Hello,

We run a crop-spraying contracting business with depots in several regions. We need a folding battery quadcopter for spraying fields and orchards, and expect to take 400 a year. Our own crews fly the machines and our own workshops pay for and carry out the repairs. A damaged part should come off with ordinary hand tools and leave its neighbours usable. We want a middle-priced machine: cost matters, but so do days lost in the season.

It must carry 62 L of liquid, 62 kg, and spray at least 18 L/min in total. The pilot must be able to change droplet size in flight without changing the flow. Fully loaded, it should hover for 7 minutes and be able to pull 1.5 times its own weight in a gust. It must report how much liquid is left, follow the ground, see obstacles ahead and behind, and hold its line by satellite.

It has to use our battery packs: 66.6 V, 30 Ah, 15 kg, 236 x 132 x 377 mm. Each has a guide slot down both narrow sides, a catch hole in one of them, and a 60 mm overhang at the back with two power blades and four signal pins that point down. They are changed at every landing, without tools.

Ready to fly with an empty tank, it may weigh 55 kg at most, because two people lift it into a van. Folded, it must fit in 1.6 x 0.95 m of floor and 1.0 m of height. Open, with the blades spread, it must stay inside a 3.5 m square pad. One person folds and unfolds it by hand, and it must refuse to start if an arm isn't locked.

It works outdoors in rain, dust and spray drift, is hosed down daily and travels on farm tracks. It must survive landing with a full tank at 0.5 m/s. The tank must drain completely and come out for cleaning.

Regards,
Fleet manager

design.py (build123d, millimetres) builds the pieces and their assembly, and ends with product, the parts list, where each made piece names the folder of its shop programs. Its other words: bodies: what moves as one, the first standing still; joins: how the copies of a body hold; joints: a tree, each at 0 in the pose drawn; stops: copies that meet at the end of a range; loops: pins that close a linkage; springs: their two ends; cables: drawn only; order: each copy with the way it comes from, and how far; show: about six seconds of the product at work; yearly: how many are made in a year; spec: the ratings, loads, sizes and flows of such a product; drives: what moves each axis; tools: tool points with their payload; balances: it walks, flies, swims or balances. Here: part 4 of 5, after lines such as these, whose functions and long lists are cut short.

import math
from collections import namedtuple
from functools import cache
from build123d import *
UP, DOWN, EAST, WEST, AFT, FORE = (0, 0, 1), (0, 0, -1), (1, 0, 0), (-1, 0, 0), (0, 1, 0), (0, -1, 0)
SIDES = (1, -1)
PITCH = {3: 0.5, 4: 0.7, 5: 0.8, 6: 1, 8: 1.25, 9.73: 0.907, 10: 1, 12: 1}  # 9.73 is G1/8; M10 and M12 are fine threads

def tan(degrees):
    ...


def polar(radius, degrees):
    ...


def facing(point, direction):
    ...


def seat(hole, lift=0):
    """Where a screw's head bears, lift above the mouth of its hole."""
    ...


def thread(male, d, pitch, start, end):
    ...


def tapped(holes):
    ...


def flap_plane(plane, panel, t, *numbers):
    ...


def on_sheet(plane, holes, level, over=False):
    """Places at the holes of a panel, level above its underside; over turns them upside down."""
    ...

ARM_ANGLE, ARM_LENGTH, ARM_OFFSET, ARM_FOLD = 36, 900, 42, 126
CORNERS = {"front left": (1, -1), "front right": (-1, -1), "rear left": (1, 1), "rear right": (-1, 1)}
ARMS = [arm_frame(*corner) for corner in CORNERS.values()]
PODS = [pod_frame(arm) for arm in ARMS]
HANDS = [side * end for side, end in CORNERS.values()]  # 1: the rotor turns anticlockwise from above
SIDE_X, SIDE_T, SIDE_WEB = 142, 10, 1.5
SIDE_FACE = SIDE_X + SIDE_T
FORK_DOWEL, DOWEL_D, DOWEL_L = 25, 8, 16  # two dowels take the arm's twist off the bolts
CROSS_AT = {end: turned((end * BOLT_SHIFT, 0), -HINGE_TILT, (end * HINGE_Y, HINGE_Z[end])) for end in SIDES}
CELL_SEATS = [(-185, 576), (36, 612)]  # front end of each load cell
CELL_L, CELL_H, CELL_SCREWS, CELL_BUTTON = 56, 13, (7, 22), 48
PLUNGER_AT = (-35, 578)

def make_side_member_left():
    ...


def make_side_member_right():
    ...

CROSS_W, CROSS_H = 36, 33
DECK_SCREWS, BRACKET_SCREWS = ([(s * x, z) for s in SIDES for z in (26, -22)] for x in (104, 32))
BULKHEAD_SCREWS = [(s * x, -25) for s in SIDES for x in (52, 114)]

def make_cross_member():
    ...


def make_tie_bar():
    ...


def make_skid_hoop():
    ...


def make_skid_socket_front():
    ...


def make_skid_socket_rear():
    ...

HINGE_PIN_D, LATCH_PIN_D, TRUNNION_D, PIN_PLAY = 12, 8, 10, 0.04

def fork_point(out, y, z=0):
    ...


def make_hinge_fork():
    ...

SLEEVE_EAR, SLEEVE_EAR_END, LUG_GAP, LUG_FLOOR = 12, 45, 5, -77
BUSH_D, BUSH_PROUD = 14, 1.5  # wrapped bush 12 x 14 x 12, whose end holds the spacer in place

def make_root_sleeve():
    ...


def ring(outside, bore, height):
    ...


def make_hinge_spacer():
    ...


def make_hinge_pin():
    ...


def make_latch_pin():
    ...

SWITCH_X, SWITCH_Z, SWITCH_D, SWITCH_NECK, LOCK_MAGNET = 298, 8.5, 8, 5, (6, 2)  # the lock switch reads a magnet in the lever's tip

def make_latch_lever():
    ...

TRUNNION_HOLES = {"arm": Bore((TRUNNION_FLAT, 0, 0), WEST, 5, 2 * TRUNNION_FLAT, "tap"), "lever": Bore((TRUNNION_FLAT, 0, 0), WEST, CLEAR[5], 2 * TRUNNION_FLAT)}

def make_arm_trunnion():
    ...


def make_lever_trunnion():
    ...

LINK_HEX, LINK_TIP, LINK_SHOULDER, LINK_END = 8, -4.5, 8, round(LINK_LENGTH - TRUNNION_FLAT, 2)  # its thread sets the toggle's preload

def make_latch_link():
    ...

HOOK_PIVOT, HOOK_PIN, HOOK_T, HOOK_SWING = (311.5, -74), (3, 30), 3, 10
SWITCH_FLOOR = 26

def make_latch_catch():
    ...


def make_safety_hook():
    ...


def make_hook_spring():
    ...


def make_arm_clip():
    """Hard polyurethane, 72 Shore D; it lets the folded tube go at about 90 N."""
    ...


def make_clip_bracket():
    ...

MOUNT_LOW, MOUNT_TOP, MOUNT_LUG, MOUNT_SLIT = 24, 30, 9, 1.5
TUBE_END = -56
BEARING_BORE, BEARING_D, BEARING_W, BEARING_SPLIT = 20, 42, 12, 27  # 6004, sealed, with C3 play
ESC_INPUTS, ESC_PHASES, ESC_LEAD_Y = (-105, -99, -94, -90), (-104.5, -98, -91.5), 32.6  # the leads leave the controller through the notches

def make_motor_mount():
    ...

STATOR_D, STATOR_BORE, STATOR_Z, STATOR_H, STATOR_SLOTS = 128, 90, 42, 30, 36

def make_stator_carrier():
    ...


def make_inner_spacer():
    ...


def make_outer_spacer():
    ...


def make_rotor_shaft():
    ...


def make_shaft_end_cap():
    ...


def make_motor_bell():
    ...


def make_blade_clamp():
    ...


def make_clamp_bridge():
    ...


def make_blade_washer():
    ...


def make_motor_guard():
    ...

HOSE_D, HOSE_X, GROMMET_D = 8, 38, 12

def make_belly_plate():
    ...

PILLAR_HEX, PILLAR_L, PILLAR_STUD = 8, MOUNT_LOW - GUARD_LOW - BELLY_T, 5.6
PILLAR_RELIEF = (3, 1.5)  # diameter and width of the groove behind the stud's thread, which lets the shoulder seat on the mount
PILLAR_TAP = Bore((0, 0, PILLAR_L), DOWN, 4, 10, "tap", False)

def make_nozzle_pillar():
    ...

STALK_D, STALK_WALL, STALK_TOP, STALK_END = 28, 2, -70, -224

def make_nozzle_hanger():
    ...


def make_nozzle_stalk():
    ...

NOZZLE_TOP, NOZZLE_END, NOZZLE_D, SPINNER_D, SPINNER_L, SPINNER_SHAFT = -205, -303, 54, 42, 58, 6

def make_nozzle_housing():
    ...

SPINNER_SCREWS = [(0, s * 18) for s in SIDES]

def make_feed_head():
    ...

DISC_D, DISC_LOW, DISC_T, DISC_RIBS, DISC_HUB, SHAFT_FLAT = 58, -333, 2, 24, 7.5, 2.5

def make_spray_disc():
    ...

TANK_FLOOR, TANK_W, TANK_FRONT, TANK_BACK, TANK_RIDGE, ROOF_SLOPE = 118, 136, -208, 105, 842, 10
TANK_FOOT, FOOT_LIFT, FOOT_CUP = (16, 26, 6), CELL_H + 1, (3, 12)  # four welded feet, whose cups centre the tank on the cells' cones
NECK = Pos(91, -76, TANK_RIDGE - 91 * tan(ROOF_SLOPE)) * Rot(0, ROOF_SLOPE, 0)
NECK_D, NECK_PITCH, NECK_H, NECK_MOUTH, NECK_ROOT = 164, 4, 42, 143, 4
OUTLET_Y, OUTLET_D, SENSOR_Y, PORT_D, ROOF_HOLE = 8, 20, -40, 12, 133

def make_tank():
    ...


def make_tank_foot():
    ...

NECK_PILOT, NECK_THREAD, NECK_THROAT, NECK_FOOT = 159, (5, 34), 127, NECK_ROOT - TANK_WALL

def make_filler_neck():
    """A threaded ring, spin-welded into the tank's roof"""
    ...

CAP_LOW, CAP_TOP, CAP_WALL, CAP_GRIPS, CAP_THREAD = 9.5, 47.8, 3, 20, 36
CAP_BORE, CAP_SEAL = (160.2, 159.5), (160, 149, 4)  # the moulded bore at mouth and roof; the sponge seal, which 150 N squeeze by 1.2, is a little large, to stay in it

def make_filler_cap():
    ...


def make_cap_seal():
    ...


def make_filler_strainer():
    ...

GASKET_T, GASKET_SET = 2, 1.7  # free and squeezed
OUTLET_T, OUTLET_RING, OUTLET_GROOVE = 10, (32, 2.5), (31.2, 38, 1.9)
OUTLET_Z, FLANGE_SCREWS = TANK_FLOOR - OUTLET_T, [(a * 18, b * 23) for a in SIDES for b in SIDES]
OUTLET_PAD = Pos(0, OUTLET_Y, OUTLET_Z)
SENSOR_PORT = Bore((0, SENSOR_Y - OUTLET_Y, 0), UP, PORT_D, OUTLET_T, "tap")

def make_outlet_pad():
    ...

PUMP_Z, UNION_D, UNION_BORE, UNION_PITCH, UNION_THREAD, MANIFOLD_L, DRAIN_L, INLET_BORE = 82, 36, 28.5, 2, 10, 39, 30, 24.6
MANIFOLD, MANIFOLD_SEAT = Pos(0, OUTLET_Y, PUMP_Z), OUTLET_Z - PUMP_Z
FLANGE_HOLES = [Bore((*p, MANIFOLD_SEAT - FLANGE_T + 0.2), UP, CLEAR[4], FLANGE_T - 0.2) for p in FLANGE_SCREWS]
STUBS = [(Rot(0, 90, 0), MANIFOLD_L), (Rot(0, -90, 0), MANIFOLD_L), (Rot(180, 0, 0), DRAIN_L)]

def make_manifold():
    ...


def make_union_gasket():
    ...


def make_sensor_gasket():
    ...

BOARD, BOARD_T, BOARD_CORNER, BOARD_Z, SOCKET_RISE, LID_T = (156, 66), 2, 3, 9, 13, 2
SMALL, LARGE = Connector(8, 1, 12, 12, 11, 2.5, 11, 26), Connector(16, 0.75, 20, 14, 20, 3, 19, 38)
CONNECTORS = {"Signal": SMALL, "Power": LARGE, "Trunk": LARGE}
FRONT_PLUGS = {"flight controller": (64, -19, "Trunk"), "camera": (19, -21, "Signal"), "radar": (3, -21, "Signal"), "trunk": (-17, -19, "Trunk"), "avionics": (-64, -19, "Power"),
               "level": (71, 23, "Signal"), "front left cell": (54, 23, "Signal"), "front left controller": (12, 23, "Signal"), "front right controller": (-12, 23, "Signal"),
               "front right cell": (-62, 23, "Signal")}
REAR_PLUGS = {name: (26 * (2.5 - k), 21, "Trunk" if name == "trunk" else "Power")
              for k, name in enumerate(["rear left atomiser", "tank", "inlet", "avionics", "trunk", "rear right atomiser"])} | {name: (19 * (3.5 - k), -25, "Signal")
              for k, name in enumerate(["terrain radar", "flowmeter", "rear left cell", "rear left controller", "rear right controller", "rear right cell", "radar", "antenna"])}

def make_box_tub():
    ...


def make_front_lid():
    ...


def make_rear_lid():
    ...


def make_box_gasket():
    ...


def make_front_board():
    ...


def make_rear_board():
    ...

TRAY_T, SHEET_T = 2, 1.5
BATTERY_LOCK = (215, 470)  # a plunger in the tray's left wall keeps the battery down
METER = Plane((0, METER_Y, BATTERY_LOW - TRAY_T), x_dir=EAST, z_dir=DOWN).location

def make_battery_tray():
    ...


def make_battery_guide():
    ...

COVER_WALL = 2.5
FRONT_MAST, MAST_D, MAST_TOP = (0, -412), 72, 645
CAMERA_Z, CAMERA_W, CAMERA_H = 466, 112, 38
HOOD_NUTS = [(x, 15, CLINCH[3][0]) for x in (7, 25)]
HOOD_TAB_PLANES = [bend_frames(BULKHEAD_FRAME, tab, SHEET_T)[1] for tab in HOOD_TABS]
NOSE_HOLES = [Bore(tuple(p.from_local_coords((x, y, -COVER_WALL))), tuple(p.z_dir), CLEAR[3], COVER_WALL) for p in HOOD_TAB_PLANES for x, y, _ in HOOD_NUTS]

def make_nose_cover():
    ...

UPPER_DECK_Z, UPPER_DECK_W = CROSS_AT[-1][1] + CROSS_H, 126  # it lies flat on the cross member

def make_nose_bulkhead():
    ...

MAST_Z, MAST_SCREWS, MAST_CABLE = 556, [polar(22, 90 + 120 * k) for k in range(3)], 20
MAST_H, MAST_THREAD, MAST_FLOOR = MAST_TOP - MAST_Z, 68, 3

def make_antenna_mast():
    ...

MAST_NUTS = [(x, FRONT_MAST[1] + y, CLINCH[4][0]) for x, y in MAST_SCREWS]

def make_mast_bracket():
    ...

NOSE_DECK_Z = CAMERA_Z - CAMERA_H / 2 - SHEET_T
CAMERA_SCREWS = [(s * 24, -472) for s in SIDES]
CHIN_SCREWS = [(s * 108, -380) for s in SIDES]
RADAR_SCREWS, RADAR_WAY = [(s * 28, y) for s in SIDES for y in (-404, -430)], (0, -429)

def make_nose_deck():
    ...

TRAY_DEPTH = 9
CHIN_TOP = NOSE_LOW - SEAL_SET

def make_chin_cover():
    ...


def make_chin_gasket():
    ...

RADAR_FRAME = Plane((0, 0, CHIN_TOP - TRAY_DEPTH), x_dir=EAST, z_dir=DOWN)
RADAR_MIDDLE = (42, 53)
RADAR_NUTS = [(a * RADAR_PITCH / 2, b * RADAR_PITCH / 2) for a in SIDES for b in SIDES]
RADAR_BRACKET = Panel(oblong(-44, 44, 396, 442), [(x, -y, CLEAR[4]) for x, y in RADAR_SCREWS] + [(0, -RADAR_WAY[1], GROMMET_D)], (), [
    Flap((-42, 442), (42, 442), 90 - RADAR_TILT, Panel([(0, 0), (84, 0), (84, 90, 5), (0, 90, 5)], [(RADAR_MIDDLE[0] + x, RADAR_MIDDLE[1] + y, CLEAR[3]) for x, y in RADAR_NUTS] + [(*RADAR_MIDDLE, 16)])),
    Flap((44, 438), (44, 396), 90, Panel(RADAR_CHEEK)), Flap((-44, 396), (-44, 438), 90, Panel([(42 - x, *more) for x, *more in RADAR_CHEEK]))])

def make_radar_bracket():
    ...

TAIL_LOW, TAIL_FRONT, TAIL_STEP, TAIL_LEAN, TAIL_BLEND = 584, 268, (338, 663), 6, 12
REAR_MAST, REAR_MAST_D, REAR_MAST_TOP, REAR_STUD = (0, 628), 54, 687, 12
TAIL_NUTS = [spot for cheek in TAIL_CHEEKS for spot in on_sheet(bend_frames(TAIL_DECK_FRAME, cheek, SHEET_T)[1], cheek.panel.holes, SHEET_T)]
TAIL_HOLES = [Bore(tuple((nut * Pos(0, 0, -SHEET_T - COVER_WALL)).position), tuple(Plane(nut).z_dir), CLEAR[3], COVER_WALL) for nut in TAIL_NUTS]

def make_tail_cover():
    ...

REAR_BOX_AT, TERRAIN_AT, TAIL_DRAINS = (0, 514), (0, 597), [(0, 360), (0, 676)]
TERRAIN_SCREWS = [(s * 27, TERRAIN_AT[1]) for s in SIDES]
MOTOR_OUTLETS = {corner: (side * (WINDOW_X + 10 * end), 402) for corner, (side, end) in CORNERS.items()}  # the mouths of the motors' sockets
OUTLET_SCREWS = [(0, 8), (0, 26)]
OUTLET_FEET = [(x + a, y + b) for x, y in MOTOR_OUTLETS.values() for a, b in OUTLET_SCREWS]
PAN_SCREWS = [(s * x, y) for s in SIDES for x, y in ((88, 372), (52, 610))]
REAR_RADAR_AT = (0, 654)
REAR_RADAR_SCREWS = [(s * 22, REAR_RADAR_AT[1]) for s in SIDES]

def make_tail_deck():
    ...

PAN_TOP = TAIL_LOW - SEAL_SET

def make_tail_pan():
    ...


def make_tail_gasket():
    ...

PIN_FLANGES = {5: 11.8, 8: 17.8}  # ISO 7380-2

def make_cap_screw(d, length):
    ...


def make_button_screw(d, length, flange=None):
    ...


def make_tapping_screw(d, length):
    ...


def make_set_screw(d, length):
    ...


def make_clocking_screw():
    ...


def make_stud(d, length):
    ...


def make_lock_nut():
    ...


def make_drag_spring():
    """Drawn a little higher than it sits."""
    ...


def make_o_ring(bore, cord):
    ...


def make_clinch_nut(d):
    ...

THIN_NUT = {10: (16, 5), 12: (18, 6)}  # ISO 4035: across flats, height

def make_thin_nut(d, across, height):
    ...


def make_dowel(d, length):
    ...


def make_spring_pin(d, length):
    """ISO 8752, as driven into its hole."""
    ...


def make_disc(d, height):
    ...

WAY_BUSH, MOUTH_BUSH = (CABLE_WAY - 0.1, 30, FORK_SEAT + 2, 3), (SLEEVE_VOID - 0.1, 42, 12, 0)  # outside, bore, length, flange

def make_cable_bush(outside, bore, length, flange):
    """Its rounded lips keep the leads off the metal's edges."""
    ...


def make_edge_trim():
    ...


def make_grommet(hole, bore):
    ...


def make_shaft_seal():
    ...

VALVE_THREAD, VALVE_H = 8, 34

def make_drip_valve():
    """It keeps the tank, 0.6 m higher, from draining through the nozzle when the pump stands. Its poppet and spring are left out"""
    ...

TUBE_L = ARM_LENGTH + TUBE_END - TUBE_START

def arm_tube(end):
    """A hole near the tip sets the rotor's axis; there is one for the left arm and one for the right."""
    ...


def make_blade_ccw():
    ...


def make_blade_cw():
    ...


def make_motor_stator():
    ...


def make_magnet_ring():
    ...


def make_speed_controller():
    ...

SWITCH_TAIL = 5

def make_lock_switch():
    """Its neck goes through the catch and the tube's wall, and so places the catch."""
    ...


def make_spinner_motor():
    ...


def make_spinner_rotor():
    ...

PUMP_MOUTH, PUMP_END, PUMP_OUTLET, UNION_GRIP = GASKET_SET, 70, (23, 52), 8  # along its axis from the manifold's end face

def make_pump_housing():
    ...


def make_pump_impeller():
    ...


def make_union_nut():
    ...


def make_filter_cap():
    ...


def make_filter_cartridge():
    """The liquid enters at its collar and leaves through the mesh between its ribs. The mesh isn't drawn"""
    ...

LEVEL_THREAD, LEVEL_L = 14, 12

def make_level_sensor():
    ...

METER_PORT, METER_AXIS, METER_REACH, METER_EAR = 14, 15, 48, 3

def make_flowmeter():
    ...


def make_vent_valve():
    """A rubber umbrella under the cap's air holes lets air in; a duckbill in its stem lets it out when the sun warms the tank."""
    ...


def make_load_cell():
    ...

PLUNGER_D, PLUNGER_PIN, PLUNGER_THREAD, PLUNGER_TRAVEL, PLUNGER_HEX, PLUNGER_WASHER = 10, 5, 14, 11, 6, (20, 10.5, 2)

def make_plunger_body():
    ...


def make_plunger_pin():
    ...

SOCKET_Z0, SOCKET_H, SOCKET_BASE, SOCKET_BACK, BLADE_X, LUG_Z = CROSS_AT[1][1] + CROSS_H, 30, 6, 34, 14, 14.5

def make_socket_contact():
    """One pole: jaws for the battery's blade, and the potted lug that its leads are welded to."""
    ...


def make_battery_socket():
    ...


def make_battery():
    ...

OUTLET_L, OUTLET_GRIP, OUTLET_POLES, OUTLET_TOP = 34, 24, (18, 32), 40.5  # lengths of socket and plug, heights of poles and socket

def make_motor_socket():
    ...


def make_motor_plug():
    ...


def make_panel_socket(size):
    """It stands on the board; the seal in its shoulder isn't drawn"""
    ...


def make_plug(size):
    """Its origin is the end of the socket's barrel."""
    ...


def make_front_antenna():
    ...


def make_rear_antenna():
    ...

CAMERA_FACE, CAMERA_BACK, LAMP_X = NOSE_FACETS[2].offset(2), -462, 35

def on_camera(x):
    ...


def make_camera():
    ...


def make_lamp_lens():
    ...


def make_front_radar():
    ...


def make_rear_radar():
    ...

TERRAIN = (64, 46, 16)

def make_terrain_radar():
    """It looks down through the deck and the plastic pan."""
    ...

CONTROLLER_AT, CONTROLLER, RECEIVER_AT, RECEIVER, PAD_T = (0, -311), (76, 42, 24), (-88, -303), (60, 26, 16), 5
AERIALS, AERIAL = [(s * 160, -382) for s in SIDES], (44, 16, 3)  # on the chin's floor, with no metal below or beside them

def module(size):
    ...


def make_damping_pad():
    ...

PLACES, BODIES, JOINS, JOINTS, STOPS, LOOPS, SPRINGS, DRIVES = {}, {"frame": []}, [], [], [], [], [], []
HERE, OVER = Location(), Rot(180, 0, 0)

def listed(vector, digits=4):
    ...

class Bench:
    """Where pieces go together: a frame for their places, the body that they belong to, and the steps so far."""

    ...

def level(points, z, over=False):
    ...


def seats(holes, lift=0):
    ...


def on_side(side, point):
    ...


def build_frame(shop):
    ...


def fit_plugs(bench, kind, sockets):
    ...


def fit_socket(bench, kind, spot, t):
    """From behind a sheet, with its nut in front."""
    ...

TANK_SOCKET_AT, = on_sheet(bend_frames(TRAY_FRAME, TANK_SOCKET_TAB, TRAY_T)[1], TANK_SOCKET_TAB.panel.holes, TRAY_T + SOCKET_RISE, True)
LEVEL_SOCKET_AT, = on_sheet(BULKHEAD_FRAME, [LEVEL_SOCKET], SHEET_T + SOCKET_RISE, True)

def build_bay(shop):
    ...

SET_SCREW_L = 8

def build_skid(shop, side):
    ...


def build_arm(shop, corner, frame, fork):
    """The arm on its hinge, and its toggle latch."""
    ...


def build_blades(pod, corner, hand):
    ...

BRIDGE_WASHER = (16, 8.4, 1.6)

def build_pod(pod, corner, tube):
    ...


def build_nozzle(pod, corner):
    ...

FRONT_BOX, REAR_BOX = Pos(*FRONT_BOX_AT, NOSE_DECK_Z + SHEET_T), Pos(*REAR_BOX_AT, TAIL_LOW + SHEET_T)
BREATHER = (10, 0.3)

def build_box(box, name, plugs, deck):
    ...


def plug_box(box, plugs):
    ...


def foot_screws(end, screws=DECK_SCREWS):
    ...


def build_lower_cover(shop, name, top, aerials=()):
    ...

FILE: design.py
def build_nose(shop):
    lower = shop.aside()
    deck = lower.fit("Nose deck")
    lower.fit_all("Clinch nut M4", level(CHIN_SCREWS + RADAR_SCREWS, NOSE_DECK_Z + SHEET_T), 10, press=deck)
    lower.fit_all("Grommet", level([RADAR_WAY], NOSE_DECK_Z + SHEET_T), 8, snap=deck)
    build_box(lower.on(frame=FRONT_BOX), "Front", FRONT_PLUGS, deck)
    lower.put([lower.copy("Camera")] + [lower.copy("Lamp lens", on_camera(s * LAMP_X)) for s in SIDES], (0, 0, 50))
    lower.fit_all("Camera screw, thread lock", level(CAMERA_SCREWS, NOSE_DECK_Z, True), 15)
    shop.take(lower, "nose deck", (0, -60, 0))
    shop.fit_all("Deck screw, thread lock", foot_screws(-1), 15)
    plug_box(shop.on(frame=FRONT_BOX), FRONT_PLUGS)

    channel = shop.aside()
    bracket = channel.fit("Mast bracket")
    channel.fit_all("Clinch nut M4", level(MAST_NUTS, MAST_Z - SHEET_T, True), 10, press=bracket)
    channel.fit_all("Grommet", level([FRONT_MAST], MAST_Z), 8, snap=bracket)
    shop.take(channel, "mast bracket", (0, 0, 90))
    shop.fit_all("Deck screw, thread lock", foot_screws(-1, BRACKET_SCREWS), 15)

    upper, top = shop.aside(), UPPER_DECK_Z + SHEET_T
    bulkhead = upper.fit("Nose bulkhead")
    upper.fit_all("Clinch nut M3", [spot for plane in HOOD_TAB_PLANES for spot in on_sheet(plane, HOOD_NUTS, SHEET_T)], 10, press=bulkhead)
    fit_socket(upper, "Signal", LEVEL_SOCKET_AT, SHEET_T)
    for name, at in (("Flight controller", CONTROLLER_AT), ("Radio receiver", RECEIVER_AT)):
        foam = upper.fit("Damping pad", Pos(*at, top), (0, 0, 20), glue=bulkhead)
        upper.fit(name, Pos(*at, top + PAD_T), (0, 0, 20), glue=foam)
    shop.take(upper, "upper deck", (0, 0, 60))
    shop.fit_all("Deck screw, thread lock", level([(x, CROSS_AT[-1][0] + y) for x, y in BULKHEAD_SCREWS], top), 15)

    shop.fit("Nose cover", HERE, (0, -280, 0))
    shop.fit_all("Cover screw, nylon patch", seats(NOSE_HOLES), 15)
    mast = shop.on(frame=Pos(*FRONT_MAST, MAST_Z))
    mast.fit("Antenna mast", HERE, (0, 0, 120))
    mast.fit_all("Mast screw, thread lock", level(MAST_SCREWS, MAST_FLOOR), MAST_H + 10)
    mast.fit("Front antenna", Pos(0, 0, MAST_H), (0, 0, 30))
    build_lower_cover(shop, "Chin", CHIN_TOP, AERIALS)
    shop.fit_all("Chin screw, nylon patch", level(CHIN_SCREWS, CHIN_TOP - TRAY_DEPTH, True), 30)
    radar = shop.aside()
    radar.fit_all("Grommet", level([RADAR_WAY], CHIN_TOP - TRAY_DEPTH - SHEET_T, True), 8, snap=radar.fit("Radar bracket"))
    radar.fit_all("Front radar", [RADAR_SEAT * OVER], 20)
    radar.on(frame=RADAR_SEAT).fit_all("Radar screw, thread lock", level(RADAR_NUTS, SHEET_T), 15)
    shop.take(radar, "front radar", (0, 0, -40))
    shop.fit_all("Chin screw, nylon patch", level(RADAR_SCREWS, CHIN_TOP - TRAY_DEPTH - SHEET_T, True), 30)


RADAR_SEAT = flap_plane(RADAR_FRAME, RADAR_BRACKET, SHEET_T, 0).location * Pos(*RADAR_MIDDLE)


def build_tail(shop):
    tail, top = shop.aside(), TAIL_LOW + SHEET_T
    deck = tail.fit("Tail deck")
    tail.fit_all("Clinch nut M4", level(PAN_SCREWS, top), 10, press=deck)
    tail.fit_all("Clinch nut M3", TAIL_NUTS, 8, press=deck)
    build_box(tail.on(frame=REAR_BOX), "Rear", REAR_PLUGS, deck)
    tail.fit("Rear radar", Pos(*REAR_RADAR_AT, top), (0, 0, 30))
    tail.fit("Terrain radar", Pos(*TERRAIN_AT, top), (0, 0, 30))
    tail.fit_all("Radar screw, thread lock", level(REAR_RADAR_SCREWS + TERRAIN_SCREWS, TAIL_LOW, True), 15)
    sockets = tail.fit_all("Motor socket", level(MOTOR_OUTLETS.values(), top), 30)
    tail.fit_all("Outlet screw, thread lock", level(OUTLET_FEET, TAIL_LOW, True), 15)
    shop.take(tail, "tail deck", (0, 60, 0))
    shop.fit_all("Deck screw, thread lock", foot_screws(1), 15)
    for socket, spot in zip(sockets, level(MOTOR_OUTLETS.values(), top)):
        shop.fit("Motor plug", spot, (0, -20, 0), (0, 0, 100), snap=socket)
    plug_box(shop.on(frame=REAR_BOX), REAR_PLUGS)
    cover = shop.aside()
    cover.fit("Tail cover")
    cover.fit("Rear antenna", Pos(*REAR_MAST, REAR_MAST_TOP), (0, 0, 30))
    cover.fit("Antenna nut", Pos(*REAR_MAST, REAR_MAST_TOP - COVER_WALL - THIN_NUT[REAR_STUD][1]), (0, 0, -30))
    shop.take(cover, "tail cover", (0, 0, 150))
    shop.fit_all("Cover screw, nylon patch", seats(TAIL_HOLES), 15)
    build_lower_cover(shop, "Tail", PAN_TOP)
    shop.fit_all("Tail pan screw, nylon patch", level(PAN_SCREWS, PAN_TOP - TRAY_DEPTH, True), 30)


PUMP_FRAMES = {name: MANIFOLD * at * Pos(0, 0, length) for name, (at, length) in zip(("left pump", "right pump"), STUBS)}
DRAIN = MANIFOLD * STUBS[2][0] * Pos(0, 0, DRAIN_L)


def build_plunger(wall, name, kind):
    wall.fit("Plunger washer", HERE, (0, 0, 10))
    plunger = wall.on(frame=Pos(0, 0, PLUNGER_WASHER[2]))
    unit = [plunger.copy(f"{kind} body"), plunger.on(name).copy(f"{kind} pin")]
    plunger.put(unit, (0, 0, 30))
    plunger.joint(name, name, kind="slide", range=[0, PLUNGER_TRAVEL], holds_by=unit)


def build_tank(shop):
    wet, squeeze = shop.aside(), (GASKET_T - GASKET_SET) / 2
    tank = wet.fit("Tank")
    neck = wet.on(frame=NECK).fit("Filler neck", HERE, (0, 0, 20), weld=tank)
    wet.fit_all("Tank foot", [Pos(s * (SIDE_X + SIDE_T / 2), y + CELL_BUTTON, z + FOOT_LIFT) for s in SIDES for y, z in CELL_SEATS], -20, weld=tank)
    outlet = wet.on(frame=OUTLET_PAD)
    outlet.fit("Outlet pad", HERE, (0, 0, -20), weld=tank)
    outlet.fit("Outlet O-ring", Pos(0, 0, OUTLET_GROOVE[2] / 2), (0, 0, -20))
    wet.fit("Manifold", MANIFOLD, (0, 0, -40))
    wet.on(frame=MANIFOLD).fit_all("Flange screw", seats(FLANGE_HOLES), 20)
    outlet.fit_all("Sensor gasket", [seat(SENSOR_PORT, -squeeze)], 20)
    outlet.fit_all("Level sensor", [seat(SENSOR_PORT, GASKET_SET)], 20)
    drain = wet.on(frame=DRAIN)
    drain.fit("Union gasket", Pos(0, 0, -squeeze), (0, 0, 20))
    drain.put([drain.copy("Filter cap"), drain.copy("Filter cartridge")], (0, 0, 70))
    for name, frame in PUMP_FRAMES.items():
        pump = wet.on(frame=frame)
        pump.fit("Union gasket", Pos(0, 0, -squeeze), (0, 0, 20))
        unit = [pump.copy("Pump housing"), pump.on(name).copy("Pump impeller"), pump.copy("Pump union nut")]
        pump.put(unit, (0, 0, 40))
        pump.joint(name, name)
        DRIVES.append({"joint": name, "by": unit[:2], "rated": 0.1, "peak": 0.3, "speed": 12000 * 6})
    shop.take(wet, "tank", (0, 0, 720))
    for side, name in ((1, "left tank plunger"), (-1, "right tank plunger")):
        build_plunger(shop.on(frame=on_side(side, PLUNGER_AT)), name, "Plunger")
    fit_plugs(shop, "Power", [TANK_SOCKET_AT])
    fit_plugs(shop, "Signal", [LEVEL_SOCKET_AT])
    filler = shop.on(frame=NECK)
    filler.fit("Filler strainer", HERE, (0, 0, 90), rests=neck)
    lid = filler.aside()
    cap = lid.fit("Filler cap")
    lid.fit("Vent valve", Pos(0, 0, CAP_TOP - CAP_WALL), (0, 0, -45), snap=cap)
    lid.fit("Cap seal", Pos(0, 0, CAP_TOP - CAP_WALL - CAP_SEAL[2]), (0, 0, -45))
    filler.take(lid, "filler cap", (0, 0, 50))


def build():
    shop = Bench()
    forks = build_frame(shop)
    build_bay(shop)
    for side in SIDES:
        build_skid(shop, side)
    for corner, arm, pod, fork in zip(CORNERS, ARMS, PODS, forks):
        tube = build_arm(shop, corner, arm, fork)
        build_pod(shop.on(f"{corner} arm", pod), corner, tube)
        if CORNERS[corner][1] > 0:
            build_nozzle(shop.on(f"{corner} arm", pod), corner)
    build_nose(shop)
    build_tail(shop)
    build_tank(shop)
    for corner, pod, hand in zip(CORNERS, PODS, HANDS):
        build_blades(shop.on(frame=pod), corner, hand)
    shop.fit("Battery", HERE, (0, 0, 400), rests="Battery tray-1")
    lock = shop.on(frame=facing((SIDE_X, *BATTERY_LOCK), EAST))
    lock.fit("Plunger nut", Pos(0, 0, -TRAY_T - THIN_NUT[PLUNGER_D][1]), Plane(lock.frame).to_local_coords(lock.frame.position + Vector(AFT) * 60))
    build_plunger(lock, "battery plunger", "Battery plunger")  # in use it stays in the tray, and clicks in as the pack comes down
    return shop.steps


ORDER = build()


def copies(name, piece):
    return [place * piece for place in PLACES[name]]


# ---------------------------------------------------------------- wiring and hoses
# Rails:
#   66.6 V, 280 A when it sprays with a full tank, 680 A for seconds: battery (own switch, precharge and fuse) > socket, 400 A and 700 A peak.
#     Four pairs of 8 AWG leads are welded to the socket's lugs, so no motor current crosses a board. Each pair, 66 A (170 A for seconds),
#     goes by a keyed plug on the tail deck to its motor controller, and three 8 AWG phases from that to the stator.
#   66.6 V, 20 A: socket > rear board, whose ceramic fuses feed two atomisers (7.5 A each), the tank's two pumps (4.6 A) and the avionics (0.5 A).
#   12 V, 1 A on the rear board: rear radar, terrain radar, rear antenna, and by a resettable fuse the flowmeter and the rear load cells.
#   12 V, 1 A on the front board: camera, lamps (by a low-side switch), front radar, and by a resettable fuse the level sensor and the front load cells.
#   5 V, 1 A on the front board: flight controller, and through it the receiver with its two aerials and the front antenna.
# Each motor controller has a throttle line of its own from the flight controller, and feeds and reads its arm's lock switch, which blocks arming.
# A flight bus joins motor controllers, battery, radars and rear antenna; a payload bus joins pumps, atomisers, flowmeter, load cells and
# level sensor. Both are CAN at 250 kbit/s, which bears 6 m stubs, and a short on either leaves the throttles alone.
# The motors are sensorless and have no brakes; the battery's switch and the remote stop them, and on the ground a second remote stops them too and blocks arming.
# The braided sleeves round the leads in frame and hinges, and the ties that hold them every 150 mm, aren't drawn

LOOM, HOSE, RED = "black rubber", "clear", "#b0201a rubber"
BEND, PACK_VOLTS = 3.3, 66.6  # bend radius in diameters
CABLES = []


def lay(d, finish, *corners):
    """A cable by the corners (body, point) of its way; it rounds each of them."""
    points, through = [Vector(p) for _, p in corners], []
    ways = [(b - a).normalized() for a, b in zip(points, points[1:])]
    reach = [0] + [BEND * d * tan(a.get_angle(b) / 2) for a, b in zip(ways, ways[1:])] + [0]
    for k, way in enumerate(ways):
        length = (points[k + 1] - points[k]).length
        share = min(1, length / (reach[k] + reach[k + 1] + 1e-9))
        through.append([corners[k][0], listed(points[k] + way * reach[k] * share, 1), listed(way, 3)])
        if length - reach[k] - reach[k + 1] > 1:
            through.append([corners[k + 1][0], listed(points[k + 1] - way * reach[k + 1], 1), listed(way, 3)])
    through += [] if through[-1][1] == listed(points[-1], 1) else [[corners[-1][0], listed(points[-1], 1), listed(ways[-1], 3)]]
    CABLES.append({"d": d, "finish": finish, "through": through})


def via(*points, frame=HERE, body="frame"):
    return [(body, (frame * Pos(p)).position) for p in points]


def from_socket(spot, kind, d):
    """Out of the plug on this socket, to the first corner."""
    top = SOCKET_RISE + LID_T + CONNECTORS[kind].height
    return via((0, 0, top), (0, 0, top + (BEND + 1) * d), frame=spot)


def from_box(end, name, d):
    x, y, kind = (REAR_PLUGS if end > 0 else FRONT_PLUGS)[name]
    return from_socket((REAR_BOX if end > 0 else FRONT_BOX) * Pos(x, y, BOARD_Z + BOARD_T), kind, d)


def lane(k):
    """Five ways, side by side, through a fork and along its tube."""
    return polar(8, 72 * k)


def in_cross_member(arm, x, way):
    return via(fork_point(abs(x) - SIDE_FACE, *way), frame=arm)


def by_window(end, name, d, turn):
    """From a box, straight through a window of the cross member, to the corner turn inside it."""
    (x, _, z), (y, middle) = turn[0][1], CROSS_AT[end]
    approach = via((x, 440, z + 12), (x, y + CROSS_W + 10, z)) if end > 0 else via((x, y - CROSS_W - 10, max(z, middle)))
    return from_box(end, name, d) + approach + turn


SLACK_START, SLACK_R, SLACK_PITCH, SLACK_TURNS = 150, 17, 130, 4


def along_arm(corner, arm, k, way=None):
    """In the tube the leads lie in a loose twist, which gives the 70 mm that folding draws out."""
    u, w = way or lane(k)
    twist = [(SLACK_START + SLACK_PITCH * n / 4, *polar(SLACK_R, 72 * k + 90 * n)) for n in range(4 * SLACK_TURNS + 1)]
    points = [(14, u, w), (SLACK_START - 50, *lane(k)), *twist, (ARM_LENGTH - 180, *lane(k))]
    return via(fork_point(22, u, w), frame=arm) + via(*points, frame=arm * Pos(0, -ARM_OFFSET), body=f"{corner} arm")


POCKET_X, POCKET_WAY, POCKET_ENTRY = SIDE_X + 4, [(250, 627), (130, 568), (-55, 520), (-240, 513)], CROSS_AT[1][0] - 17


def in_pocket(side, lift, ways=POCKET_WAY):
    return via(*[(side * POCKET_X, y, z + lift) for y, z in ways])


def forward(side, x, lift, beyond=0):
    """From inside the rear cross member, along a side member's pocket, to the front one."""
    (front_y, front_z), entry = CROSS_AT[-1], (POCKET_ENTRY, CROSS_AT[1][1])
    return via((side * x, entry[0], entry[1] + lift)) + in_pocket(side, lift, [entry, *POCKET_WAY, (front_y - beyond, front_z)])


def wire_motor(corner, arm, k):
    """One pole: from the battery's socket to the motor's own, and on from its plug to the fork. Gives the way through the fork too."""
    (side, end), (x, y), z = CORNERS[corner], MOTOR_OUTLETS[corner], TAIL_LOW + SHEET_T + OUTLET_POLES[k]
    lug = Vector(SIDES[k] * BLADE_X + 3.2 * side, CROSS_AT[1][0] + SOCKET_BACK, SOCKET_Z0 + LUG_Z + 3.2 * end)
    bight = y + OUTLET_L + 27 - 7 * k
    lay(6, (RED, LOOM)[k], *via(lug, lug + Vector(0, 20, 0), (x, bight, lug.Z), (x, bight, z), (x, y + OUTLET_L, z)))
    lift, way = 3.2 * (2 * k - 1), lane(k + 1)
    inside = in_cross_member(arm, x, way) if end > 0 else forward(side, abs(x), lift, 6)
    window = (x, CROSS_AT[1][0] + CROSS_W - 5, CROSS_AT[1][1] + 2 * lift)
    return via((x, y - OUTLET_GRIP, z), (x, y - OUTLET_GRIP - 9, z), window) + inside, way if end > 0 else (-6, -side * end * lift)


def wire_arm(corner, arm, pod):
    (side, end), body = CORNERS[corner], f"{corner} arm"

    def at_pod(*points):
        return via(*points, frame=pod, body=body)

    def to_controller(k):
        x, z = ESC_INPUTS[k], 6.5 * k - 17
        return at_pod((TUBE_END - 20, -4, z), (-24, -4, z), (-24, 37, z), (x, ESC_LEAD_Y + 1, z), (x, ESC_LEAD_Y, MOUNT_TOP))

    for k, finish in enumerate((RED, LOOM)):
        start, way = wire_motor(corner, arm, k)
        lay(6, finish, *start, *along_arm(corner, arm, k + 1, way), *to_controller(k))
    way = lane(3) if end > 0 else (0, 10)
    lay(4, LOOM, *by_window(end, f"{corner} controller", 4, in_cross_member(arm, 10, way)), *along_arm(corner, arm, 3, way), *to_controller(2))
    lay(3, LOOM, *via((SWITCH_X, SWITCH_TAIL - SWITCH_FLOOR, SWITCH_Z), (SWITCH_X, 0, SWITCH_Z), (SWITCH_X + 60, 0, 0), frame=arm * Pos(0, -ARM_OFFSET), body=body), *to_controller(3))
    for k, x in enumerate(ESC_PHASES):
        phase, z = 8 * (k - 1), 7 * k - 12
        lay(6, LOOM, *at_pod((x, -ESC_LEAD_Y, MOUNT_TOP), (x, -ESC_LEAD_Y - 1, z), (-48, -41, z), (phase, -55, z), (phase, -55, STATOR_Z - 5)))

    y, z = CELL_SEATS[end > 0]
    cell = via((side * POCKET_X, y, z + 6), (side * POCKET_X, y - 14, z + 6))
    if end < 0:
        lay(3, LOOM, *cell, *via((side * 133, -262, 566), (side * 133, -345, 560), (side * 90, -365, 520)), *from_box(-1, f"{corner} cell", 3)[::-1])
        return
    start = by_window(1, f"{corner} cell", 3, forward(side, 17, -9.5)[:4])
    lay(3, LOOM, *cell, *via((side * 139, y - 24, z + 2), (side * 139, y - 20, 560)), *in_pocket(side, -9.5, [(60, 552)]), *start[::-1])
    lay(5, LOOM, *by_window(1, f"{corner} atomiser", 5, in_cross_member(arm, 16, lane(4))), *along_arm(corner, arm, 4),
        *at_pod((TUBE_END - 20, -11, -4), (-18, -11, -8), (0, 0, -24), (0, 0, STALK_TOP), (0, 0, NOZZLE_END + SPINNER_L)))
    port, turn = (METER * Pos(side * METER_PORT, -METER_REACH, METER_AXIS)).position, in_cross_member(arm, METER_PORT, lane(0))
    lay(HOSE_D, HOSE, *via(port, (port.X, turn[0][1].Y, port.Z)), *turn, *along_arm(corner, arm, 0),
        *at_pod((TUBE_END - 20, 4, -6), (HOSE_X, 0, -10), (HOSE_X, 0, NOZZLE_END + VALVE_H)))


def through_hatch(name, d, x, low):
    """From the rear box, down through the rear cross member's hatch, to a corner behind the battery."""
    y, z = CROSS_AT[1]
    return by_window(1, name, d, via((x, y + 8, z - 8))) + via((x, y + 8, low))


def wire_tank():
    """What is on the tank ends in two plugs and two push-in ports."""
    socket = TANK_SOCKET_AT.position
    lay(6, LOOM, *through_hatch("tank", 6, 4, socket.Z + 120), *via((socket.X, socket.Y + 40, socket.Z + 50), (socket.X, socket.Y + 40, socket.Z), socket))
    port = (METER * Pos(-45, 0, 12)).position
    lay(4, LOOM, *through_hatch("flowmeter", 4, -4, port.Z + 30), *via((-66, 270, port.Z), port - Vector(21, 0, 0), port))
    for frame, side in zip(PUMP_FRAMES.values(), SIDES):
        outlet, port = (frame * Pos(0, PUMP_OUTLET[1], PUMP_OUTLET[0])).position, (METER * Pos(side * METER_PORT, METER_REACH, METER_AXIS)).position
        back = TANK_BACK + HOSE_D
        lay(HOSE_D, HOSE, *via(outlet, (outlet.X, back, outlet.Z), (outlet.X, back, 240), (port.X, back, 320), (port.X, back, port.Z), port))
        lay(4, LOOM, *from_socket(TANK_SOCKET_AT, "Power", 4), *via((socket.X + 2 * side, back + 8, 330), (side * 72, back, 170), (side * 90, 80, PUMP_Z), (side * 90, OUTLET_Y + 27.5, PUMP_Z)))
    tip, under = OUTLET_Z - GASKET_SET - LEVEL_L + 3.5, TANK_FLOOR - 3
    lay(3, LOOM, *via((0, SENSOR_Y - 8.5, tip), (0, SENSOR_Y - 24, tip), (20, SENSOR_Y - 55, under), (92, -193, under), (104, -214, 172), (130, -213, 280), (130, -225, 440)),
        *from_socket(LEVEL_SOCKET_AT, "Signal", 3)[::-1])


def wire_nose():
    top = UPPER_DECK_Z + SHEET_T + PAD_T + 8
    (_, y), (width, depth, _) = CONTROLLER_AT, CONTROLLER
    for side, name, d, x in ((1, "trunk", 5, 3), (-1, "avionics", 4, 78)):
        way, (front_y, front_z) = forward(side, 5, 9.3), CROSS_AT[-1]
        lay(d, LOOM, *by_window(1, name, d, way), *by_window(-1, name, d, via((side * x, front_y, front_z + 9.3)))[::-1])
    lay(5, LOOM, *from_box(-1, "flight controller", 5), *via((64, y - 45, top - 20), (64, y - 30, top + 6), (64, y, top + 6), (width / 2, y, top + 6)))
    lay(3, LOOM, *via((-width / 2, RECEIVER_AT[1], top), (RECEIVER_AT[0] + RECEIVER[0] / 2, RECEIVER_AT[1], top)))
    for side, (x, along) in zip(SIDES, AERIALS):
        start = RECEIVER_AT[0] + 12 * side
        lay(2, LOOM, *via((start, RECEIVER_AT[1] - RECEIVER[1] / 2, top), (start, -352, top + 12), (side * 125, -358, top + 12), (x, along, 500),
                          (x, along, CHIN_TOP - TRAY_DEPTH + COVER_WALL + AERIAL[2])))
    lay(3, LOOM, *via((*FRONT_MAST, MAST_TOP - 8), (*FRONT_MAST, 532), (-24, -434, 524), (-55, -434, 524), (-55, -400, top + 6), (-25, -360, top + 6), (-25, y - depth / 2, top + 6)))
    socket = LEVEL_SOCKET_AT.position
    lay(3, LOOM, *via(socket, (socket.X, -345, socket.Z), (71, -365, 540)), *from_box(-1, "level", 3)[::-1])
    plug = from_box(-1, "camera", 3)
    x, _, z = plug[1][1]
    lay(3, LOOM, *plug, *via((x, CAMERA_BACK + 16, z), (x, CAMERA_BACK + 16, CAMERA_Z + 8), (x, CAMERA_BACK, CAMERA_Z + 8)))
    lay(3, LOOM, *via((0, 0, 0), (0, 0, 16), frame=RADAR_SEAT), *via((*RADAR_WAY, 410), (*RADAR_WAY, z)), *from_box(-1, "radar", 3)[::-1])


def wire_tail():
    top, lug = TAIL_LOW + SHEET_T, Vector(0, CROSS_AT[1][0] + SOCKET_BACK, SOCKET_Z0 + LUG_Z + 10)
    lay(6, LOOM, *via(lug, lug + Vector(0, 90, 0)), *from_box(1, "inlet", 6)[::-1])
    lay(3, LOOM, *via((20, TERRAIN_AT[1], top + TERRAIN[2]), (20, TERRAIN_AT[1], 640), (52, 555, 648), (52, 515, 648)), *from_box(1, "terrain radar", 3)[::-1])
    lay(3, LOOM, *via((-20, REAR_RADAR_AT[1] - 9, top + 36), (-20, 620, top + 36), (-52, 555, 646), (-52, 515, 646)), *from_box(1, "radar", 3)[::-1])
    lay(3, LOOM, *via((*REAR_MAST, REAR_MAST_TOP - 12), (*REAR_MAST, 651), (-52, 555, 651), (-52, 515, 651)), *from_box(1, "antenna", 3)[::-1])


for corner, arm, pod in zip(CORNERS, ARMS, PODS):
    wire_arm(corner, arm, pod)
wire_tank()
wire_nose()
wire_tail()

if __name__ == "__main__":
    assembly = Compound(children=[
        *copies("Side member left", make_side_member_left()),  # Side member left
        *copies("Side member right", make_side_member_right()),  # Side member right
        *copies("Cross member", make_cross_member()),  # Cross member
        *copies("Tie bar", make_tie_bar()),  # Tie bar
        *copies("Skid hoop", make_skid_hoop()),  # Skid hoop
        *copies("Skid socket front", make_skid_socket_front()),  # Skid socket front
        *copies("Skid socket rear", make_skid_socket_rear()),  # Skid socket rear
        *copies("Hinge fork", make_hinge_fork()),  # Hinge fork
        *copies("Root sleeve", make_root_sleeve()),  # Root sleeve
        *copies("Hinge spacer", make_hinge_spacer()),  # Hinge spacer
        *copies("Hinge pin", make_hinge_pin()),  # Hinge pin
        *copies("Latch pin", make_latch_pin()),  # Latch pin
        *copies("Latch lever", make_latch_lever()),  # Latch lever
        *copies("Arm trunnion", make_arm_trunnion()),  # Arm trunnion
        *copies("Lever trunnion", make_lever_trunnion()),  # Lever trunnion
        *copies("Latch link", make_latch_link()),  # Latch link
        *copies("Latch catch", make_latch_catch()),  # Latch catch
        *copies("Safety hook", make_safety_hook()),  # Safety hook
        *copies("Hook spring", make_hook_spring()),  # Hook spring
        *copies("Arm clip", make_arm_clip()),  # Arm clip
        *copies("Clip bracket", make_clip_bracket()),  # Clip bracket
        *copies("Motor mount", make_motor_mount()),  # Motor mount
        *copies("Stator carrier", make_stator_carrier()),  # Stator carrier
        *copies("Inner spacer", make_inner_spacer()),  # Inner spacer
        *copies("Outer spacer", make_outer_spacer()),  # Outer spacer
        *copies("Rotor shaft", make_rotor_shaft()),  # Rotor shaft
        *copies("Shaft end cap", make_shaft_end_cap()),  # Shaft end cap
        *copies("Motor bell", make_motor_bell()),  # Motor bell
        *copies("Blade clamp", make_blade_clamp()),  # Blade clamp
        *copies("Clamp bridge", make_clamp_bridge()),  # Clamp bridge
        *copies("Blade washer", make_blade_washer()),  # Blade washer
        *copies("Motor guard", make_motor_guard()),  # Motor guard
        *copies("Belly plate", make_belly_plate()),  # Belly plate
        *copies("Nozzle pillar", make_nozzle_pillar()),  # Nozzle pillar
        *copies("Nozzle hanger", make_nozzle_hanger()),  # Nozzle hanger
        *copies("Nozzle stalk", make_nozzle_stalk()),  # Nozzle stalk
        *copies("Nozzle housing", make_nozzle_housing()),  # Nozzle housing
        *copies("Feed head", make_feed_head()),  # Feed head
        *copies("Spray disc", make_spray_disc()),  # Spray disc
        *copies("Tank", make_tank()),  # Tank
        *copies("Filler neck", make_filler_neck()),  # Filler neck
        *copies("Filler cap", make_filler_cap()),  # Filler cap
        *copies("Cap seal", make_cap_seal()),  # Cap seal
        *copies("Filler strainer", make_filler_strainer()),  # Filler strainer
        *copies("Manifold", make_manifold()),  # Manifold
        *copies("Union gasket", make_union_gasket()),  # Union gasket
        *copies("Sensor gasket", make_sensor_gasket()),  # Sensor gasket
        *copies("Outlet pad", make_outlet_pad()),  # Outlet pad
        *copies("Tank foot", make_tank_foot()),  # Tank foot
        *copies("Battery tray", make_battery_tray()),  # Battery tray
        *copies("Battery guide", make_battery_guide()),  # Battery guide
        *copies("Nose cover", make_nose_cover()),  # Nose cover
        *copies("Nose bulkhead", make_nose_bulkhead()),  # Nose bulkhead
        *copies("Nose deck", make_nose_deck()),  # Nose deck
        *copies("Mast bracket", make_mast_bracket()),  # Mast bracket
        *copies("Antenna mast", make_antenna_mast()),  # Antenna mast
        *copies("Chin cover", make_chin_cover()),  # Chin cover
        *copies("Chin gasket", make_chin_gasket()),  # Chin gasket
        *copies("Radar bracket", make_radar_bracket()),  # Radar bracket
        *copies("Damping pad", make_damping_pad()),  # Damping pad
        *copies("Front board", make_front_board()),  # Front board
        *copies("Tail cover", make_tail_cover()),  # Tail cover
        *copies("Tail deck", make_tail_deck()),  # Tail deck
        *copies("Tail pan", make_tail_pan()),  # Tail pan
        *copies("Tail gasket", make_tail_gasket()),  # Tail gasket
        *copies("Rear board", make_rear_board()),  # Rear board
        *copies("Box tub", make_box_tub()),  # Box tub
        *copies("Box gasket", make_box_gasket()),  # Box gasket
        *copies("Front lid", make_front_lid()),  # Front lid
        *copies("Rear lid", make_rear_lid()),  # Rear lid
        *copies("Arm tube front", arm_tube(-1)),  # Arm tube front
        *copies("Arm tube rear", arm_tube(1)),  # Arm tube rear
        *copies("Blade CCW", make_blade_ccw()),  # Blade CCW
        *copies("Blade CW", make_blade_cw()),  # Blade CW
        *copies("Motor stator", make_motor_stator()),  # Motor stator
        *copies("Magnet ring", make_magnet_ring()),  # Magnet ring
        *copies("Speed controller", make_speed_controller()),  # Speed controller
        *copies("Lock switch", make_lock_switch()),  # Lock switch
        *copies("Atomiser motor", make_spinner_motor()),  # Atomiser motor
        *copies("Atomiser rotor", make_spinner_rotor()),  # Atomiser rotor
        *copies("Pump housing", make_pump_housing()),  # Pump housing
        *copies("Pump impeller", make_pump_impeller()),  # Pump impeller
        *copies("Pump union nut", make_union_nut()),  # Pump union nut
        *copies("Filter cartridge", make_filter_cartridge()),  # Filter cartridge
        *copies("Filter cap", make_filter_cap()),  # Filter cap
        *copies("Level sensor", make_level_sensor()),  # Level sensor
        *copies("Flowmeter", make_flowmeter()),  # Flowmeter
        *copies("Vent valve", make_vent_valve()),  # Vent valve
        *copies("Load cell", make_load_cell()),  # Load cell
        *copies("Plunger body", make_plunger_body()),  # Plunger body
        *copies("Plunger pin", make_plunger_pin()),  # Plunger pin
        *copies("Battery plunger body", make_plunger_body()),  # Battery plunger body
        *copies("Battery plunger pin", make_plunger_pin()),  # Battery plunger pin
        *copies("Battery", make_battery()),  # Battery
        *copies("Battery socket", make_battery_socket()),  # Battery socket
        *copies("Socket contact", make_socket_contact()),  # Socket contact
        *copies("Motor socket", make_motor_socket()),  # Motor socket
        *copies("Motor plug", make_motor_plug()),  # Motor plug
        *copies("Signal socket", make_panel_socket(CONNECTORS["Signal"])),  # Signal socket
        *copies("Signal plug", make_plug(CONNECTORS["Signal"])),  # Signal plug
        *copies("Power socket", make_panel_socket(CONNECTORS["Power"])),  # Power socket
        *copies("Power plug", make_plug(CONNECTORS["Power"])),  # Power plug
        *copies("Trunk socket", make_panel_socket(CONNECTORS["Trunk"])),  # Trunk socket
        *copies("Trunk plug", make_plug(CONNECTORS["Trunk"])),  # Trunk plug
        *copies("Socket nut M8", make_thin_nut(SMALL.d, SMALL.across, SMALL.nut)),  # Socket nut M8
        *copies("Socket nut M16", make_thin_nut(LARGE.d, LARGE.across, LARGE.nut)),  # Socket nut M16
        *copies("Breather", make_disc(*BREATHER)),  # Breather
        *copies("Front antenna", make_front_antenna()),  # Front antenna
        *copies("Rear antenna", make_rear_antenna()),  # Rear antenna

        *copies("Camera", make_camera()),  # Camera
        *copies("Lamp lens", make_lamp_lens()),  # Lamp lens
        *copies("Front radar", make_front_radar()),  # Front radar
        *copies("Rear radar", make_rear_radar()),  # Rear radar
        *copies("Terrain radar", make_terrain_radar()),  # Terrain radar
        *copies("Flight controller", module(CONTROLLER)),  # Flight controller
        *copies("Radio receiver", module(RECEIVER)),  # Radio receiver
        *copies("Radio aerial", module(AERIAL)),  # Radio aerial
        *copies("Bearing inner ring", ring(BEARING_SPLIT, BEARING_BORE, BEARING_W)),  # Bearing inner ring
        *copies("Bearing outer ring", ring(BEARING_D, BEARING_SPLIT, BEARING_W)),  # Bearing outer ring
        *copies("Hinge bush", ring(BUSH_D, HINGE_PIN_D, SLEEVE_EAR)),  # Hinge bush
        *copies("Lock magnet", make_disc(*LOCK_MAGNET)),  # Lock magnet
        *copies("Drag spring", make_drag_spring()),  # Drag spring
        *copies("Outlet O-ring", make_o_ring(*OUTLET_RING)),  # Outlet O-ring
        *copies("Shaft seal", make_shaft_seal()),  # Shaft seal
        *copies("Grommet", make_grommet(GROMMET_D, 8.4)),  # Grommet
        *copies("Fork cable bush", make_cable_bush(*WAY_BUSH)),  # Fork cable bush
        *copies("Sleeve cable bush", make_cable_bush(*MOUTH_BUSH)),  # Sleeve cable bush
        *copies("Edge trim", make_edge_trim()),  # Edge trim
        *copies("Drip-stop valve", make_drip_valve()),  # Drip-stop valve
        *copies("Clinch nut M3", make_clinch_nut(3)),  # Clinch nut M3
        *copies("Clinch nut M4", make_clinch_nut(4)),  # Clinch nut M4
        *copies("Meter stud", make_stud(3, 10)),  # Meter stud
        *copies("Meter nut", make_lock_nut()),  # Meter nut
        *copies("Antenna nut", make_thin_nut(REAR_STUD, *THIN_NUT[REAR_STUD])),  # Antenna nut
        *copies("Plunger nut", make_thin_nut(PLUNGER_D, *THIN_NUT[PLUNGER_D])),  # Plunger nut
        *copies("Fork dowel", make_dowel(DOWEL_D, DOWEL_L)),  # Fork dowel
        *copies("Hook pin", make_spring_pin(*HOOK_PIN)),  # Hook pin
        *copies("Bridge washer", ring(*BRIDGE_WASHER)),  # Bridge washer
        *copies("Plunger washer", ring(*PLUNGER_WASHER)),  # Plunger washer
        *copies("Fork bolt, thread lock", make_cap_screw(6, 30)),  # Fork bolt, thread lock
        *copies("Tie screw, thread lock", make_cap_screw(6, 20)),  # Tie screw, thread lock
        *copies("Tray screw, thread lock", make_cap_screw(6, 12)),  # Tray screw, thread lock
        *copies("Skid bolt, thread lock", make_cap_screw(8, 20)),  # Skid bolt, thread lock
        *copies("Shaft screw, thread lock", make_cap_screw(8, 20)),  # Shaft screw, thread lock
        *copies("Blade screw, thread lock", make_cap_screw(8, 20)),  # Blade screw, thread lock
        *copies("Hub screw, thread lock", make_cap_screw(5, 16)),  # Hub screw, thread lock
        *copies("Motor screw, thread lock", make_cap_screw(5, 16)),  # Motor screw, thread lock
        *copies("Clamp screw, thread lock", make_cap_screw(5, 18)),  # Clamp screw, thread lock
        *copies("Link screw, thread lock", make_cap_screw(5, 16)),  # Link screw, thread lock
        *copies("Controller screw, thread lock", make_cap_screw(4, 16)),  # Controller screw, thread lock
        *copies("Load cell screw, thread lock", make_cap_screw(4, 16)),  # Load cell screw, thread lock
        *copies("Socket screw, thread lock", make_cap_screw(4, 12)),  # Socket screw, thread lock
        *copies("Nozzle screw, thread lock", make_cap_screw(3, 20)),  # Nozzle screw, thread lock
        *copies("Box screw, thread lock", make_cap_screw(3, 30)),  # Box screw, thread lock
        *copies("Hinge pin screw, thread lock", make_button_screw(8, 12, PIN_FLANGES[8])),  # Hinge pin screw, thread lock
        *copies("Latch pin screw, thread lock", make_button_screw(5, 10, PIN_FLANGES[5])),  # Latch pin screw, thread lock
        *copies("Tube screw", make_button_screw(5, 12)),  # Tube screw
        *copies("Chin screw, nylon patch", make_button_screw(4, 20)),  # Chin screw, nylon patch
        *copies("Tail pan screw, nylon patch", make_button_screw(4, 16)),  # Tail pan screw, nylon patch
        *copies("Guard screw, thread lock", make_button_screw(4, 8)),  # Guard screw, thread lock
        *copies("Hanger screw, thread lock", make_button_screw(4, 12)),  # Hanger screw, thread lock
        *copies("Stalk screw", make_tapping_screw(4.2, 9.5)),  # Stalk screw
        *copies("Clip screw, thread lock", make_button_screw(4, 12)),  # Clip screw, thread lock
        *copies("Deck screw, thread lock", make_button_screw(4, 8)),  # Deck screw, thread lock
        *copies("Mast screw, thread lock", make_button_screw(4, 8)),  # Mast screw, thread lock
        *copies("Cover screw, nylon patch", make_button_screw(3, 8)),  # Cover screw, nylon patch
        *copies("Outlet screw, thread lock", make_button_screw(3, 8)),  # Outlet screw, thread lock
        *copies("Camera screw, thread lock", make_button_screw(3, 8)),  # Camera screw, thread lock
        *copies("Radar screw, thread lock", make_button_screw(3, 8)),  # Radar screw, thread lock
        *copies("Disc screw, thread lock", make_button_screw(3, 8)),  # Disc screw, thread lock
        *copies("Guide screw", make_tapping_screw(4.2, 16)),  # Guide screw
        *copies("Flange screw", make_tapping_screw(4.2, 13)),  # Flange screw
        *copies("Clocking screw, thread lock", make_clocking_screw()),  # Clocking screw, thread lock
        *copies("Skid set screw, thread lock", make_set_screw(6, SET_SCREW_L)),  # Skid set screw, thread lock
        *copies("Feed plug, thread sealant", make_set_screw(8, 8)),  # Feed plug, thread sealant
    ])

# ---------------------------------------------------------------- the product

AL_6061, AL_7075, AL_SHEET, STAINLESS = "aluminium 6061-T6", "aluminium 7075-T6", "aluminium 5052-H32", "stainless steel 303"
ANODISED, BLACK, GREY, RUBBER = "#1b1b1d anodised aluminium", "#1a1a1b plastic", "#9a9a9c plastic", "black rubber"


def made(material, finish, *names, **more):
    return {name: {"folder": name.lower().replace(" ", "_"), "material": material, "finish": finish, **more} for name in names}


def bought(title, *names, **more):
    return {name: {"bought": title, **more} for name in names}


def unit(title, material, finish, grams, *threads):
    return {"bought": title, "material": material, "finish": finish, "grams": grams, **({"threads": list(threads)} if threads else {})}


def coaxial(male, d, pitch, low, high, at=HERE):
    return thread(male, d, pitch, listed((at * Pos(0, 0, low)).position), listed((at * Pos(0, 0, high)).position))


def blind_m3(points, z):
    return [coaxial(False, 3, PITCH[3], z, z + 8, Pos(*p)) for p in points]


PUMP = "brushless motor 66.6 V 150 W 12000 rpm with impeller pump head 10 L/min at 3 bar, driver and union nut"
ATOMISER = "waterproof brushless motor 66.6 V 500 W 16000 rpm with driver"
MOTOR = "frameless outrunner motor kit 128 x 30, 48 KV, 66.6 V, 11 kW peak, sensorless"
FILTER = "suction filter 24 x 57, 50 mesh, on a ribbed cap M36x2"
PLUNGER = "index plunger M10x1, pin 5, travel 11, with rest position"
SNAP_PLUNGER = "index plunger M10x1, pin 5, travel 11, spring return without rest position"
SOCKET = "floating blade socket with potted lugs, two poles 100 V 400 A, 700 A for 10 s, and four signal pins"
OUTLET = "keyed latching two-pole power {} 100 V 120 A, 200 A for 10 s, IP67"
WAYS = {"Signal": "M8, 5 pins 30 V 3 A", "Power": "M16, 2 pins 100 V 25 A and 2 signal pins", "Trunk": "M16, 14 pins 60 V 3 A"}
CAMERA = "camera 12 V 2 W with two LED lamps 12 V 2.5 W each"

PIECES = {
    **made(AL_7075, ANODISED, "Side member left", "Side member right", "Hinge fork", "Latch lever", "Blade clamp", "Clamp bridge", "Motor bell"),
    **made(AL_6061, ANODISED, "Cross member", "Tie bar", "Skid hoop", "Skid socket front", "Skid socket rear", "Root sleeve", "Motor mount", "Stator carrier", "Outer spacer",
           "Nozzle stalk", "Nozzle housing"),
    **made(AL_6061, "#a2a2a4 paint", "Antenna mast", threads=[coaxial(False, MAST_THREAD, 1, MAST_H - 10, MAST_H)]),
    **made(AL_SHEET, ANODISED, "Clip bracket", "Belly plate", "Battery tray", "Nose bulkhead", "Nose deck", "Mast bracket", "Radar bracket", "Tail deck", "Front lid", "Rear lid"),
    **made("stainless steel 304", "stainless steel", "Safety hook", "Hook spring"),
    **made(STAINLESS, "stainless steel", "Latch pin", "Lever trunnion", "Inner spacer", "Shaft end cap"),
    **made(STAINLESS, "stainless steel", "Arm trunnion", threads=tapped([TRUNNION_HOLES["arm"]])),
    **made(STAINLESS, "stainless steel", "Latch link", threads=[coaxial(True, 5, PITCH[5], LINK_TIP, LINK_SHOULDER - 2)]),
    **made(AL_6061, ANODISED, "Nozzle pillar", threads=[coaxial(True, 4, PITCH[4], -PILLAR_STUD, -PILLAR_RELIEF[1])] + tapped([PILLAR_TAP])),
    **made("alloy steel 42CrMo4", "zinc steel", "Rotor shaft"),
    **made("alloy steel 42CrMo4", "nickel", "Hinge pin"),
    **made("acetal (POM)", "#e6e3da plastic", "Hinge spacer", "Blade washer"),
    **made("acetal (POM)", BLACK, "Feed head", "Spray disc", "Battery guide"),
    **made("PA6-GF30", "#222224 plastic", "Nozzle hanger", "Latch catch"),
    **made("PA6-GF30 V0", BLACK, "Box tub"),
    **made("PP", BLACK, "Motor guard", "Filler strainer"),
    **made("PP", BLACK, "Filler cap", threads=[coaxial(False, NECK_D, NECK_PITCH, CAP_LOW, CAP_THREAD)]),
    **made("PP-GF30", BLACK, "Manifold", threads=[coaxial(True, UNION_D, UNION_PITCH, length - UNION_THREAD, length, at) for at, length in STUBS]),
    **made("HDPE", "#f1f1f0 plastic", "Tank", "Tank foot"),
    **made("HDPE", "#f1f1f0 plastic", "Outlet pad", threads=tapped([SENSOR_PORT])),
    **made("HDPE", "#f1f1f0 plastic", "Filler neck", threads=[coaxial(True, NECK_D, NECK_PITCH, *NECK_THREAD)]),
    **made("ASA", GREY, "Nose cover", "Tail cover", "Chin cover", "Tail pan"),
    **made("TPU", RUBBER, "Arm clip", hardness="72 Shore D"),
    **made("rubber FKM", RUBBER, "Union gasket", "Sensor gasket"),
    **made("foam", "#303030 foam", "Cap seal"),  # closed-cell FKM sponge
    **made("foam", "#808082 foam", "Chin gasket", "Tail gasket", "Box gasket"),  # closed-cell EPDM, self-adhesive
    **made("foam", "#303030 foam", "Damping pad"),
    **made("FR4", "green", "Front board", "Rear board"),
    **{f"Arm tube {end}": unit(f"woven carbon tube 50 x 46 x {TUBE_L}, cross-drilled for a {end} arm", "carbon fibre", "#2b2b2d plastic", 360) for end in ("front", "rear")},
    "Blade CCW": unit("folding carbon propeller blade 48 x 25 inch, anticlockwise, matched in pairs", "carbon fibre", "#222224 plastic", 200),
    "Blade CW": unit("folding carbon propeller blade 48 x 25 inch, clockwise, matched in pairs", "carbon fibre", "#222224 plastic", 200),
    "Motor stator": unit(MOTOR, "electrical steel and copper", "copper", 1300),
    "Magnet ring": unit(MOTOR, "steel and NdFeB", "nickel", 400),
    "Speed controller": unit("potted brushless motor controller 18S 120 A, 200 A peak, with PWM throttle, CAN and a switch input", "aluminium", ANODISED, 300),
    "Lock switch": unit("Hall switch 8 mm, 5 V 5 mA, on above 60 mT, IP67", "PBT", BLACK, 3),
    "Atomiser motor": unit(ATOMISER, "aluminium and copper", ANODISED, 150, *blind_m3(SPINNER_SCREWS, NOZZLE_END)),
    "Atomiser rotor": unit(ATOMISER, "stainless steel", "stainless steel", 60, *blind_m3([(0, 0)], DISC_LOW + DISC_T)),
    "Pump housing": unit(PUMP, "PPS", BLACK, 380),
    "Pump impeller": unit(PUMP, "PPS", BLACK, 110),
    "Pump union nut": unit(PUMP, "PP", BLACK, 15, coaxial(False, UNION_D, UNION_PITCH, -UNION_GRIP, 0)),
    "Filter cartridge": unit(FILTER, "PP and stainless mesh", "#2a55a8 plastic", 5),
    "Filter cap": unit(FILTER, "PP", BLACK, 11, coaxial(False, UNION_D, UNION_PITCH, -UNION_GRIP, 0)),
    "Level sensor": unit("hydrostatic level sensor M12x1, side lead, 12 V 10 mA, CAN", "stainless steel 316", "stainless steel", 30, coaxial(True, PORT_D, 1, -LEVEL_THREAD, 0)),
    "Flowmeter": unit("two-channel electromagnetic flowmeter 12 V 1 W, 8 mm push-in ports, CAN", "PPS", BLACK, 230),
    "Vent valve": unit("two-way umbrella and duckbill vent valve 22 mm, opens inward at 5 mbar and outward at 10", "rubber FKM", RUBBER, 1),
    "Load cell": unit("beam load cell 50 kg with cone button and CAN amplifier, 12 V 15 mA", "aluminium", "aluminium", 22),
    **{name: piece for kind, title in (("Plunger", PLUNGER), ("Battery plunger", SNAP_PLUNGER)) for name, piece in (
        (f"{kind} body", unit(title, "zinc steel", "zinc steel", 10, coaxial(True, PLUNGER_D, 1, -1, -PLUNGER_THREAD))),
        (f"{kind} pin", unit(title, "steel pin, blackened, with a PA6 knob", BLACK, 10)))},
    "Battery": unit("smart lithium battery 18S 66.6 V 30 Ah with switch, precharge, fuse, protection, thermistor and CAN", "lithium polymer cells in a PC case", "#a8a8aa plastic", 15000),
    "Battery socket": unit(SOCKET, "PA6-GF30 V0", BLACK, 70),
    "Socket contact": unit(SOCKET, "copper", "silver", 45),
    "Motor socket": unit(OUTLET.format("socket"), "PA6 V0 and copper", BLACK, 28, *blind_m3(OUTLET_SCREWS, 0)),
    "Motor plug": unit(OUTLET.format("plug"), "PA6 V0 and copper", BLACK, 20),
